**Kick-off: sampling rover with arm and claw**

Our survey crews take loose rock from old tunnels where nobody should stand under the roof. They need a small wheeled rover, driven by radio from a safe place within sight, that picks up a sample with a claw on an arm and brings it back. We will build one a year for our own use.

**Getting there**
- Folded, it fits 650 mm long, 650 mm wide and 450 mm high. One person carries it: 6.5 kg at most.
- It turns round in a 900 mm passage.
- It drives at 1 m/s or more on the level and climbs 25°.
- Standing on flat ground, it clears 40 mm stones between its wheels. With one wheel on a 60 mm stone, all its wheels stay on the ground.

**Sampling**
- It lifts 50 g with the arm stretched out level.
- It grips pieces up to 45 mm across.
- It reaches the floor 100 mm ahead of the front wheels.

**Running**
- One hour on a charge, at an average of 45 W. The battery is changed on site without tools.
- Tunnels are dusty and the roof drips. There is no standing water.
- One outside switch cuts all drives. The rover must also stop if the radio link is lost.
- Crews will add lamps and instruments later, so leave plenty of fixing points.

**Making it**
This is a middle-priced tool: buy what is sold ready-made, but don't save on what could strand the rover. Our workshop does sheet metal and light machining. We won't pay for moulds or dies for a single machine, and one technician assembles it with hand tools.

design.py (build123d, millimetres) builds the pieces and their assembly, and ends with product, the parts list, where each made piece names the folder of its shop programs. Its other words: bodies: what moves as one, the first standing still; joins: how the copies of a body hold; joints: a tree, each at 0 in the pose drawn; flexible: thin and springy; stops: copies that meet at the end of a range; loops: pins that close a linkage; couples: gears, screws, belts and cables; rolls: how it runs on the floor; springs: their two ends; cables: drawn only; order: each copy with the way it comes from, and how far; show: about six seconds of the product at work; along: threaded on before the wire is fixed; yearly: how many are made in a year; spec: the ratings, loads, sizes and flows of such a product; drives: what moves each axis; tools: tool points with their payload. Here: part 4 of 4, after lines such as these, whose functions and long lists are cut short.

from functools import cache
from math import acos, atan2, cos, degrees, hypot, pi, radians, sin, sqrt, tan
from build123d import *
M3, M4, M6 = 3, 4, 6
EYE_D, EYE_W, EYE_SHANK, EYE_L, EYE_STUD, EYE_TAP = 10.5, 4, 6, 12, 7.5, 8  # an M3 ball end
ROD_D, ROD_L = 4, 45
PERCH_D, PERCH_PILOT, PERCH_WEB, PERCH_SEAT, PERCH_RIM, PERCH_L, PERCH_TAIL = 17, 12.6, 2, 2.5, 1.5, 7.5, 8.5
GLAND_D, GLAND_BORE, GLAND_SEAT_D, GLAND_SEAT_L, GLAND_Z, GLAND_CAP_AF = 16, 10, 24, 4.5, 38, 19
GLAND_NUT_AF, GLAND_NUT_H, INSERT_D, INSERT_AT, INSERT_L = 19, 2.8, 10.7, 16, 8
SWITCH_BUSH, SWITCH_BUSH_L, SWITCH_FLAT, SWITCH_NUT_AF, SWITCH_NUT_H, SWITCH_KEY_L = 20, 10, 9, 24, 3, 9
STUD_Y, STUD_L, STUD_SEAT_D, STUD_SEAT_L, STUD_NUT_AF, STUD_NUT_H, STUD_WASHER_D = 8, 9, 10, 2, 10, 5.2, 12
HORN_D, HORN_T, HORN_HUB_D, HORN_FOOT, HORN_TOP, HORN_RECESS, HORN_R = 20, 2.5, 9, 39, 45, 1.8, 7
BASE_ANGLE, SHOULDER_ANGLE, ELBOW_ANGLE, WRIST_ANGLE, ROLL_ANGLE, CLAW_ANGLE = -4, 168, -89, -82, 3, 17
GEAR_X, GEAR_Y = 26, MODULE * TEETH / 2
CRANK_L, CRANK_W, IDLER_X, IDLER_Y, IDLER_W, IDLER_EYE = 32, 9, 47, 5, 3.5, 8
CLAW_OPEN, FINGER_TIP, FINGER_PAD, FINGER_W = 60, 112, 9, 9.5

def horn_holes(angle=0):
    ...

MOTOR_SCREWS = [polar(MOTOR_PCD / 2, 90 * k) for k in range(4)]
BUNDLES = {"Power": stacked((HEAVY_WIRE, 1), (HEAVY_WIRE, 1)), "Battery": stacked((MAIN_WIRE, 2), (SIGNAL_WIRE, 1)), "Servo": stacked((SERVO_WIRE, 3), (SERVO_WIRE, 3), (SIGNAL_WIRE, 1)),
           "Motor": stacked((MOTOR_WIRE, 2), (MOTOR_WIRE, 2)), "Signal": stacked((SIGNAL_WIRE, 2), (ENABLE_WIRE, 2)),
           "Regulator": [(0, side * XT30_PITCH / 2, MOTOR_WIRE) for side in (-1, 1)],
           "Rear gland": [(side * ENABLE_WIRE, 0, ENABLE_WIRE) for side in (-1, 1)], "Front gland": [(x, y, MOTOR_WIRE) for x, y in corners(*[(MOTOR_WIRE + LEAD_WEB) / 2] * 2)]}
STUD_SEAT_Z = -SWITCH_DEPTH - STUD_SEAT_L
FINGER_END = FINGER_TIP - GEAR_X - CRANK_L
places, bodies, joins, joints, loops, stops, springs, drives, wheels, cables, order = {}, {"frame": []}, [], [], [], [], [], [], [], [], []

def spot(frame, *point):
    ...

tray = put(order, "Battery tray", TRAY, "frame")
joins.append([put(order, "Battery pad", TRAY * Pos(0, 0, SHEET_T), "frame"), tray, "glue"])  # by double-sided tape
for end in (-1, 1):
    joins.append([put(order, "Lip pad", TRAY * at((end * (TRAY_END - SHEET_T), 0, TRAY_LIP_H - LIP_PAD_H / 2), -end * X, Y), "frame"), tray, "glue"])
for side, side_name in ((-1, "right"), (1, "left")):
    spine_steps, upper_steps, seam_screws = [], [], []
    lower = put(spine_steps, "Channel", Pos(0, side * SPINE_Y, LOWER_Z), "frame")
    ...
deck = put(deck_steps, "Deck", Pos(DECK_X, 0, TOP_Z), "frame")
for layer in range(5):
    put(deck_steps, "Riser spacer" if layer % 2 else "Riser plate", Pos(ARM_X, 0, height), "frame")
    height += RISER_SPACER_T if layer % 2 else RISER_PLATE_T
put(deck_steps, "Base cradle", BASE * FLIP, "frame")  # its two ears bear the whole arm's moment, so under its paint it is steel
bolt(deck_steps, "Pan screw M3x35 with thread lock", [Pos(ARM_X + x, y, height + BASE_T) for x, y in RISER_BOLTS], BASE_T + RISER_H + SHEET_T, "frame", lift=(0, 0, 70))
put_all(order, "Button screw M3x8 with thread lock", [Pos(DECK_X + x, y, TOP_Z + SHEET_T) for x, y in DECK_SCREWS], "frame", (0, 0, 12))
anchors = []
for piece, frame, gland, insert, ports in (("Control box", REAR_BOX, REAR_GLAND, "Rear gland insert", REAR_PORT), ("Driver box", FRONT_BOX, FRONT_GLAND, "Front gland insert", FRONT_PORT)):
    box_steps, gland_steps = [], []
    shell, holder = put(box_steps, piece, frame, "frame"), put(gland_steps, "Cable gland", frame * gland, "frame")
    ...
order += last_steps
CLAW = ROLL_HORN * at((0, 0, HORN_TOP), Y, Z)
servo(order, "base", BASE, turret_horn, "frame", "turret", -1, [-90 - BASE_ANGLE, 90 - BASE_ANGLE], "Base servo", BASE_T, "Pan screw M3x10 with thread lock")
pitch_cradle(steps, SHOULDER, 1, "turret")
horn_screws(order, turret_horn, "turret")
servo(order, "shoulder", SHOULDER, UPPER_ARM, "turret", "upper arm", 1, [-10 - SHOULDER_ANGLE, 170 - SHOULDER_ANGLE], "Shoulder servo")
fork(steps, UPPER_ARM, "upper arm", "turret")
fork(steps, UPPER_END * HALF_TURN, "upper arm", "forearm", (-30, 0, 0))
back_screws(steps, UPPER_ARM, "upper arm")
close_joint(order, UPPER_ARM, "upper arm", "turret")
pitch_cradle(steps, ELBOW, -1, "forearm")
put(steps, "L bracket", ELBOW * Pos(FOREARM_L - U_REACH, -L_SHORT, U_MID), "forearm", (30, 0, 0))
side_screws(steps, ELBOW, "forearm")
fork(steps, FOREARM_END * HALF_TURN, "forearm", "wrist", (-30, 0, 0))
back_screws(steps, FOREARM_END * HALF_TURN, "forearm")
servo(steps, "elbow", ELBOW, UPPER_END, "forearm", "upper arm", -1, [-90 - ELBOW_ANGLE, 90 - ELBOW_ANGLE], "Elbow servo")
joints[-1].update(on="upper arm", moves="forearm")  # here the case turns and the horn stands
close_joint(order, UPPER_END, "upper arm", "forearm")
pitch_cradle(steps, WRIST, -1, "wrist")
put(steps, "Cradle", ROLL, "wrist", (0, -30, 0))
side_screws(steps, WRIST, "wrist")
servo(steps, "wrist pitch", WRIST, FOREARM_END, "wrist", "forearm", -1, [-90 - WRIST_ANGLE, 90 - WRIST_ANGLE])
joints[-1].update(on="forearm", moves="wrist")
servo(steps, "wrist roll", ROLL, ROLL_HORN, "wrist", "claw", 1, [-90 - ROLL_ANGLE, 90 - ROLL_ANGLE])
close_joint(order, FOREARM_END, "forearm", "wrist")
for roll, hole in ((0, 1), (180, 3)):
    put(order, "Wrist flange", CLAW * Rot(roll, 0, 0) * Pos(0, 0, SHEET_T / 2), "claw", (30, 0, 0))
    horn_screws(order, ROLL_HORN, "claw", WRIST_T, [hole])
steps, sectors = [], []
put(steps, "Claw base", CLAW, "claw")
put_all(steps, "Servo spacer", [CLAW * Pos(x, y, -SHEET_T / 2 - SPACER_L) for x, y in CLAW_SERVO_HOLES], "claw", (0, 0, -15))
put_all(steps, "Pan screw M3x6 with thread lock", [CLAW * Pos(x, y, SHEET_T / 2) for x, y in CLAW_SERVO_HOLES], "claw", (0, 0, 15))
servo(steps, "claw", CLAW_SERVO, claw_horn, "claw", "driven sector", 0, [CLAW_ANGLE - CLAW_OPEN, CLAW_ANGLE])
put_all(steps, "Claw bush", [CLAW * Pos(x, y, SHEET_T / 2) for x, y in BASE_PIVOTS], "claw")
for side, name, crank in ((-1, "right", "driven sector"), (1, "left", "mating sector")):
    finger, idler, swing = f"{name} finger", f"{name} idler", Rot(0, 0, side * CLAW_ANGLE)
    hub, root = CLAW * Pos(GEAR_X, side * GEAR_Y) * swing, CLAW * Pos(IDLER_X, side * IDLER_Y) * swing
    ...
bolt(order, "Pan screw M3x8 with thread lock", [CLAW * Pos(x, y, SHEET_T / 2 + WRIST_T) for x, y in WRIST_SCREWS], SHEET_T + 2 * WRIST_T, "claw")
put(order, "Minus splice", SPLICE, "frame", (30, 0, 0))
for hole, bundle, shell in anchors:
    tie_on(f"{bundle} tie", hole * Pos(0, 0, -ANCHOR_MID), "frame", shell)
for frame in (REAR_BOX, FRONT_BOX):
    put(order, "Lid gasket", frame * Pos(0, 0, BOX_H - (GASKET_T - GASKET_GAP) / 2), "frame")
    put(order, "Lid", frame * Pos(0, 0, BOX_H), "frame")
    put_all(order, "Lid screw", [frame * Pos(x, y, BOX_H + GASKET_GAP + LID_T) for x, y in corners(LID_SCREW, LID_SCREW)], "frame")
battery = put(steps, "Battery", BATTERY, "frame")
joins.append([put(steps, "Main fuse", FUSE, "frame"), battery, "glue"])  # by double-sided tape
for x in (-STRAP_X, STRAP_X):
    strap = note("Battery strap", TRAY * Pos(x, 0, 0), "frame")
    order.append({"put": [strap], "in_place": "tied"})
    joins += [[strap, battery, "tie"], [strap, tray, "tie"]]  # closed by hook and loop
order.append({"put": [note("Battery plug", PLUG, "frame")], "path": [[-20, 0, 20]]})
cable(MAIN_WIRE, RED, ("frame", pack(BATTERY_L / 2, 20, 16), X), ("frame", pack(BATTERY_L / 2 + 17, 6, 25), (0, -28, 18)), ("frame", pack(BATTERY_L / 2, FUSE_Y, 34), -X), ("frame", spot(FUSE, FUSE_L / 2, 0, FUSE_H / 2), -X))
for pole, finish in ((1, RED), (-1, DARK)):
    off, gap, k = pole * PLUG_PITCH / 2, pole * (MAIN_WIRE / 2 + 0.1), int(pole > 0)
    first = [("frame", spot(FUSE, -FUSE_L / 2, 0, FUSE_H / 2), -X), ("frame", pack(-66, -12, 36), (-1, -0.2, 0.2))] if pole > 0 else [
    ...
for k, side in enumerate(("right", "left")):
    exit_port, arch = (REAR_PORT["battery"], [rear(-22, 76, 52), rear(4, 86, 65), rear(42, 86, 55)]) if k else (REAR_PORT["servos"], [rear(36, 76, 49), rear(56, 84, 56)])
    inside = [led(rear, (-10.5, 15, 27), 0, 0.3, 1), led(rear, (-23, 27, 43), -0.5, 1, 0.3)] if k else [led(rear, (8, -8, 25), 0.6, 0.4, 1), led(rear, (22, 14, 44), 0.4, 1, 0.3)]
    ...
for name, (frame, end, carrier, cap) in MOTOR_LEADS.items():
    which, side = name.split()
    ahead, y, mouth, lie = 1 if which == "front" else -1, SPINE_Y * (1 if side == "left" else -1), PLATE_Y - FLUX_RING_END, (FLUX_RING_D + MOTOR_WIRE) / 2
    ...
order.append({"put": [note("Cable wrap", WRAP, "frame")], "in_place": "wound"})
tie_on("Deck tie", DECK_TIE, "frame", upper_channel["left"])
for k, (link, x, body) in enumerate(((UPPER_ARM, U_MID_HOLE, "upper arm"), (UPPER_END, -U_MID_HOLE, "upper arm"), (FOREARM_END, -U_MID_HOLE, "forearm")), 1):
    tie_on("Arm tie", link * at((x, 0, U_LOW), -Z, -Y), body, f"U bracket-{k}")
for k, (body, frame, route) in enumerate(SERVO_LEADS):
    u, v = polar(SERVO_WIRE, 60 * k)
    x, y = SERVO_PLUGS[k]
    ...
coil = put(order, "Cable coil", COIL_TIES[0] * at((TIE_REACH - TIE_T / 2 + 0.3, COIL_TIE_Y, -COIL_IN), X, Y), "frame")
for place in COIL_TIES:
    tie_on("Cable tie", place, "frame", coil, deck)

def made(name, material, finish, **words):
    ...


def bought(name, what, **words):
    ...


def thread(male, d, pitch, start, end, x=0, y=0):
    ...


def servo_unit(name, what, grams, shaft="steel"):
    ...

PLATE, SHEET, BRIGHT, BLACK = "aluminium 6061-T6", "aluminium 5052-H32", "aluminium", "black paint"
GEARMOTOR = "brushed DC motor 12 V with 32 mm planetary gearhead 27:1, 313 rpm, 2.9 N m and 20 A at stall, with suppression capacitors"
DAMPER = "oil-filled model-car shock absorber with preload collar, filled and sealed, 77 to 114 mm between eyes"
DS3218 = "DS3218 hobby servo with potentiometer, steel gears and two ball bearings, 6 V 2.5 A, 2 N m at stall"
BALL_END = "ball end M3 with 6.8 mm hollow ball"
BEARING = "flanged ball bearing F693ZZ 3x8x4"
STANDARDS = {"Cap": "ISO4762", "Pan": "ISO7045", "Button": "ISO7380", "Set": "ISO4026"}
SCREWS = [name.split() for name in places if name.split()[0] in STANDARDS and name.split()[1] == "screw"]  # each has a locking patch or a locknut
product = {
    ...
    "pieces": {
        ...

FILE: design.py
        **made("Connector", PLATE, BRIGHT), **made("Nut plate", PLATE, BRIGHT), **made("Deck", SHEET, BRIGHT), **made("Battery tray", SHEET, BRIGHT),
        **made("Battery pad", "foam", "black foam"), **made("Lip pad", "foam", "black foam"),
        **made("Pivot mount", PLATE, BRIGHT), **made("Shock mount", PLATE, BRIGHT), **made("Beam", PLATE, BRIGHT), **made("Motor plate", PLATE, BRIGHT),
        **made("Pivot bush", "stainless steel 303", "stainless steel"), **made("Shock standoff", PLATE, BRIGHT),
        **bought("Shock eye", BALL_END, finish="black plastic", material="PA6", grams=0.4, threads=[thread(False, M3, 0.5, EYE_L, EYE_L - EYE_TAP)]),
        **bought("Shock ball", BALL_END, finish="steel", material="steel", grams=1.1),
        **bought("Shock body", DAMPER, finish=BRIGHT, material="aluminium", grams=13, threads=[thread(True, M3, 0.5, EYE_L, EYE_L - EYE_STUD)]),
        **bought("Shock rod", DAMPER, finish="blackened steel", material="steel", grams=6, threads=[thread(True, M3, 0.5, ROD_L, ROD_L + PERCH_WEB + EYE_STUD)]),
        **bought("Spring perch", "spring perch for a 12 mm model-car shock absorber", finish="black plastic", material="PA6", grams=0.8),
        **made("Shock spring", "spring steel", "blackened steel"),
        **bought("Gearmotor", GEARMOTOR, finish="zinc steel", material="steel", grams=320, threads=[thread(False, M3, 0.5, 0, -6, x, y) for x, y in MOTOR_SCREWS]),
        **bought("Gearmotor shaft", GEARMOTOR, finish="steel", material="steel", grams=10),
        **made("Motor cap", "PA12", "black plastic", flexible=True),  # only its three jaws give, by 0.15 each
        **made("Wheel adapter", PLATE, BRIGHT), **made("Rim", "PA12", "black plastic"),
        **bought("Tyre", "2.2 in model off-road tyre 137 x 57", finish="black rubber", material="rubber NR", grams=135),
        **bought("Tyre foam", "foam insert for 2.2 in tyre", finish="grey foam", material="foam", grams=18),
        **made("Control box", "PA12", "#b4b6ba plastic"), **made("Driver box", "PA12", "#b4b6ba plastic"), **made("Lid", "PA12", "#b4b6ba plastic"), **made("Lid gasket", "foam", "black foam"),
        **made("Controller board", "FR4", "green"), **made("Driver board", "FR4", "green"),
        **bought("Battery", "lithium-ion polymer battery pack 3S 11.1 V 5 Ah with built-in 100 A protection and balancing board and thermistor", finish="dark blue plastic", grams=420),
        **bought("Main fuse", "MIDI fuse 60 A 32 V in a covered holder", finish="black plastic", material="PA6", grams=24),
        **bought("Battery strap", "hook-and-loop battery strap 16 x 200", finish="black fabric", material="fabric", grams=3),
        **bought("Servo regulator", "step-down regulator module in a finned case, 12 V to 6 V 20 A", finish="black paint", material="aluminium", grams=70),
        **bought("Main switch", "single-pole rotary battery switch, main and stop, 12 V 100 A, M6 studs", finish="black plastic", grams=45,
                 threads=[thread(True, SWITCH_BUSH, 1, 0, SWITCH_BUSH_L), *[thread(True, M6, 1, STUD_SEAT_Z, STUD_SEAT_Z - STUD_L, 0, y) for y in (-STUD_Y, STUD_Y)]]),
        **bought("Input terminal", "crimp ring terminal DIN 46234 M6, 6 mm2", finish="tin", material="copper", grams=1.5),
        **bought("Output terminal", "crimp ring terminal DIN 46234 M6, 10 mm2", finish="tin", material="copper", grams=2.3),
        **bought("Terminal boot", "insulating boot for an M6 stud", finish="#b8301c rubber", material="silicone", grams=1.2),
        **bought("Minus splice", "step-down crimp butt splice, tinned, 6 mm2 to 10 mm2, in glue-lined shrink tube", finish="black rubber", material="copper", grams=5),
        **bought("Switch nut", "panel nut M20 x 1", finish="black plastic", material="PA6", grams=1, threads=[thread(False, SWITCH_BUSH, 1, 0, SWITCH_NUT_H)]),
        **bought("Cable gland", "GLAND M16", finish="#a4a6a0 plastic"),
        **bought("Gland nut", "cable gland locknut M16 x 1.5", finish="brass", material="brass C360", grams=3, threads=[thread(False, GLAND_D, 1.5, 0, GLAND_NUT_H)]),
        **bought("Rear gland insert", "sealing insert for an M16 gland, two holes of 1.6 mm", finish="black rubber", material="rubber EPDM", grams=0.7),
        **bought("Front gland insert", "sealing insert for an M16 gland, four holes of 2.6 mm", finish="black rubber", material="rubber EPDM", grams=0.5),
        **{f"{bundle} grommet": {"bought": "closed rubber grommet for an 18 mm hole, punched for its leads and slit", "finish": "black rubber", "material": "rubber EPDM", "grams": 2}
           for bundle in BUNDLES if f"{bundle} grommet" in places},
        **{f"{bundle} tie": {"bought": "cable tie 2.5 x 100", "finish": "black plastic", "material": "PA6", "grams": 0.2, "flexible": True} for _, bundle, _ in anchors},
        **bought("Channel grommet", "rubber grommet for a 1/2 in hole", finish="black rubber", material="rubber EPDM", grams=0.5),
        **bought("Battery plug", "XT90 plug and socket, 90 A", finish="#f0c040 plastic", material="PA6", grams=15),
        **bought("Cable wrap", "self-fusing tape wrap", finish="black rubber", material="rubber EPDM", grams=2),
        **bought("Cable coil", "spare USB lead, coiled", finish="black rubber", material="rubber", grams=12),
        **bought("Cable tie", "cable tie 2.5 x 100", finish="white plastic", material="PA6", grams=0.3, flexible=True),
        **bought("Deck tie", "cable tie 2.5 x 100", finish="black plastic", material="PA6", grams=0.2, flexible=True),
        **bought("Arm tie", "cable tie 2.5 x 100", finish="black plastic", material="PA6", grams=0.2, flexible=True),
        **bought("Cap tie", "cable tie 2.5 x 160", finish="black plastic", material="PA6", grams=0.4, flexible=True),
        **made("Riser plate", "plywood", "#e6dcb8 paint"), **made("Riser spacer", "plywood", "plywood"),
        **servo_unit("Servo", "MG996R hobby servo with potentiometer, 6 V 2.5 A, 1.08 N m at stall", 52, "brass C360"),
        **servo_unit("Base servo", DS3218, 58), **servo_unit("Elbow servo", DS3218, 58),
        **servo_unit("Shoulder servo", "DS3240 hobby servo with potentiometer, steel gears and two ball bearings, 6 V 3.5 A, 3.9 N m at stall", 60),
        **bought("Horn", "25T disc servo horn", finish=BRIGHT, material="aluminium", grams=2.2, threads=[thread(False, M3, 0.5, HORN_TOP, HORN_TOP - HORN_T, x, y) for x, y in horn_holes()]),
        **made("Base cradle", "structural steel S355", BLACK), **made("Cradle", SHEET, BLACK), **made("U bracket", SHEET, BLACK), **made("L bracket", SHEET, BLACK),
        **bought("Bearing outer ring", BEARING, finish="steel", material="bearing steel 100Cr6", grams=0.7), **bought("Bearing inner ring", BEARING, finish="steel", material="bearing steel 100Cr6", grams=0.3),
        **made("Wrist flange", SHEET, BRIGHT), **made("Claw base", SHEET, BRIGHT), **made("Driven sector", SHEET, BRIGHT), **made("Mating sector", SHEET, BRIGHT),
        **made("Idler link", SHEET, BRIGHT), **made("Finger plate", SHEET, BRIGHT), **made("Claw bush", "stainless steel 303", "stainless steel"), **made("Servo spacer", PLATE, BRIGHT),
        **{" ".join(words): {"bought": f"{STANDARDS[words[0]]} {words[2]}", "finish": "zinc steel"} for words in SCREWS},
        **bought("Lid screw", "TAPPING 3.5x16"), **bought("Board screw", "TAPPING 2.9x9.5"),
        **bought("Nut M3", "ISO4032 M3"), **bought("Locknut M3", "ISO10511 M3"), **bought("Clinch nut M3", "CLINCH M3"),
        **bought("Washer M3", "ISO7089 M3"), **bought("Washer M4", "ISO7089 M4"), **bought("Nut M6", "ISO4032 M6"), **bought("Spring washer M6", "DIN137 M6"),
    },
    "bodies": bodies,
    "joins": joins,
    "joints": joints,
    "loops": loops,
    "stops": stops,
    "springs": springs,
    "couples": [{"follows": "mating sector", "drive": "claw", "ratio": -1, "between": sectors[::-1]}],
    "drives": drives,
    "rolls": {"along": [1, 0, 0], "wheels": wheels},
    "tools": [{"on": "Finger plate-1", "at": spot(CLAW, GEAR_X + CRANK_L * cos(radians(CLAW_ANGLE)) + FINGER_END - FINGER_PAD / 2, -CRANK_L * sin(radians(CLAW_ANGLE)), 0), "payload_kg": 0.05}],
    # Rails: 11.1 V, 90 A at most (four stalled motors and the arm), from the 5 Ah battery. Its protection board, with the balancing taps and the thermistor, is inside the pack.
    #   5.3 mm2 wire leads by the 60 A main fuse on the pack (it bears 90 A for over a minute) and the XT90 plug to the 100 A main switch, which is also the stop: it cuts every drive.
    #   From the switch's booted output stud and the insulated minus splice, three 3.3 mm2 pairs with XT60 plugs feed the two driver boards (40 A each at stall) and the controller board (10 A, behind its 20 A fuse).
    #   On both poles the battery's lead is crimped in a 6 mm2 barrel, and the three leads together in a 10 mm2 barrel, each with the die of its size.
    #   6 V, 20 A from the regulator to the six servo plugs (16 A with all stalled); 5 V, 0.2 A and 3.3 V, 0.03 A from the module for logic and radio.
    # Wheels: a VNH5019 bridge each (12 A lasting, 30 A peak) and a self-resetting fuse that holds 5 A and is sure to trip at 8.5 A; a motor lasts at 4.8 A and stalls at 20 A.
    #   A red and a black 1.3 mm2 lead are soldered to each motor's tabs and sleeved before its cap goes on, red to the plus tab. They take their XT30 plug once they are through spine and gland.
    #   Direction, PWM and the higher of a side's two currents go by the green five-core cables; the white pairs enable the bridges, which are off unless the controller holds them on.
    # Arm: base, shoulder, elbow, wrist pitch, wrist roll and claw each have a keyed, latching JST VH plug behind a self-resetting fuse that a stall trips.
    #   Five hold 1 A and trip at 1.8 A (0.83 A lasting, 2.5 A at stall); the shoulder's holds 1.35 A and trips at 2.7 A (1.17 and 3.5 A). A shunt and amplifier give the controller the claw's current.
    # The controller's program, no part of this design, must run the left side reversed, ramp the motors, cut a side whose motor draws over 5 A for two seconds,
    #   close the claw only until it draws 0.7 A and hold it there, stop 0.5 s after the radio falls silent, and keep the arm off the boxes and spines.
    "cables": cables,
    "order": order,
    "show": [
        {"move": {"roll": 250}, "seconds": 1.2},
        {"move": {"shoulder": -110, "elbow": 20, "wrist pitch": 40, "claw": -40}, "seconds": 1},
        {"move": {"shoulder": -164, "elbow": 0, "wrist pitch": 82, "wrist roll": 80}, "seconds": 1},
        {"move": {"claw": 12}, "seconds": 0.5},
        {"move": {"shoulder": -80, "elbow": 50, "wrist pitch": 30, "wrist roll": 0, "base": 60}, "seconds": 1.1},
        {"move": {"shoulder": 0, "elbow": 0, "wrist pitch": 0, "base": 0}, "seconds": 1},
        {"move": {"roll": 0}, "seconds": 1.2},
    ],
    "spec": {"grams": 5500, "volts": 11.1, "watts": 45, "run_hours": 1},
}
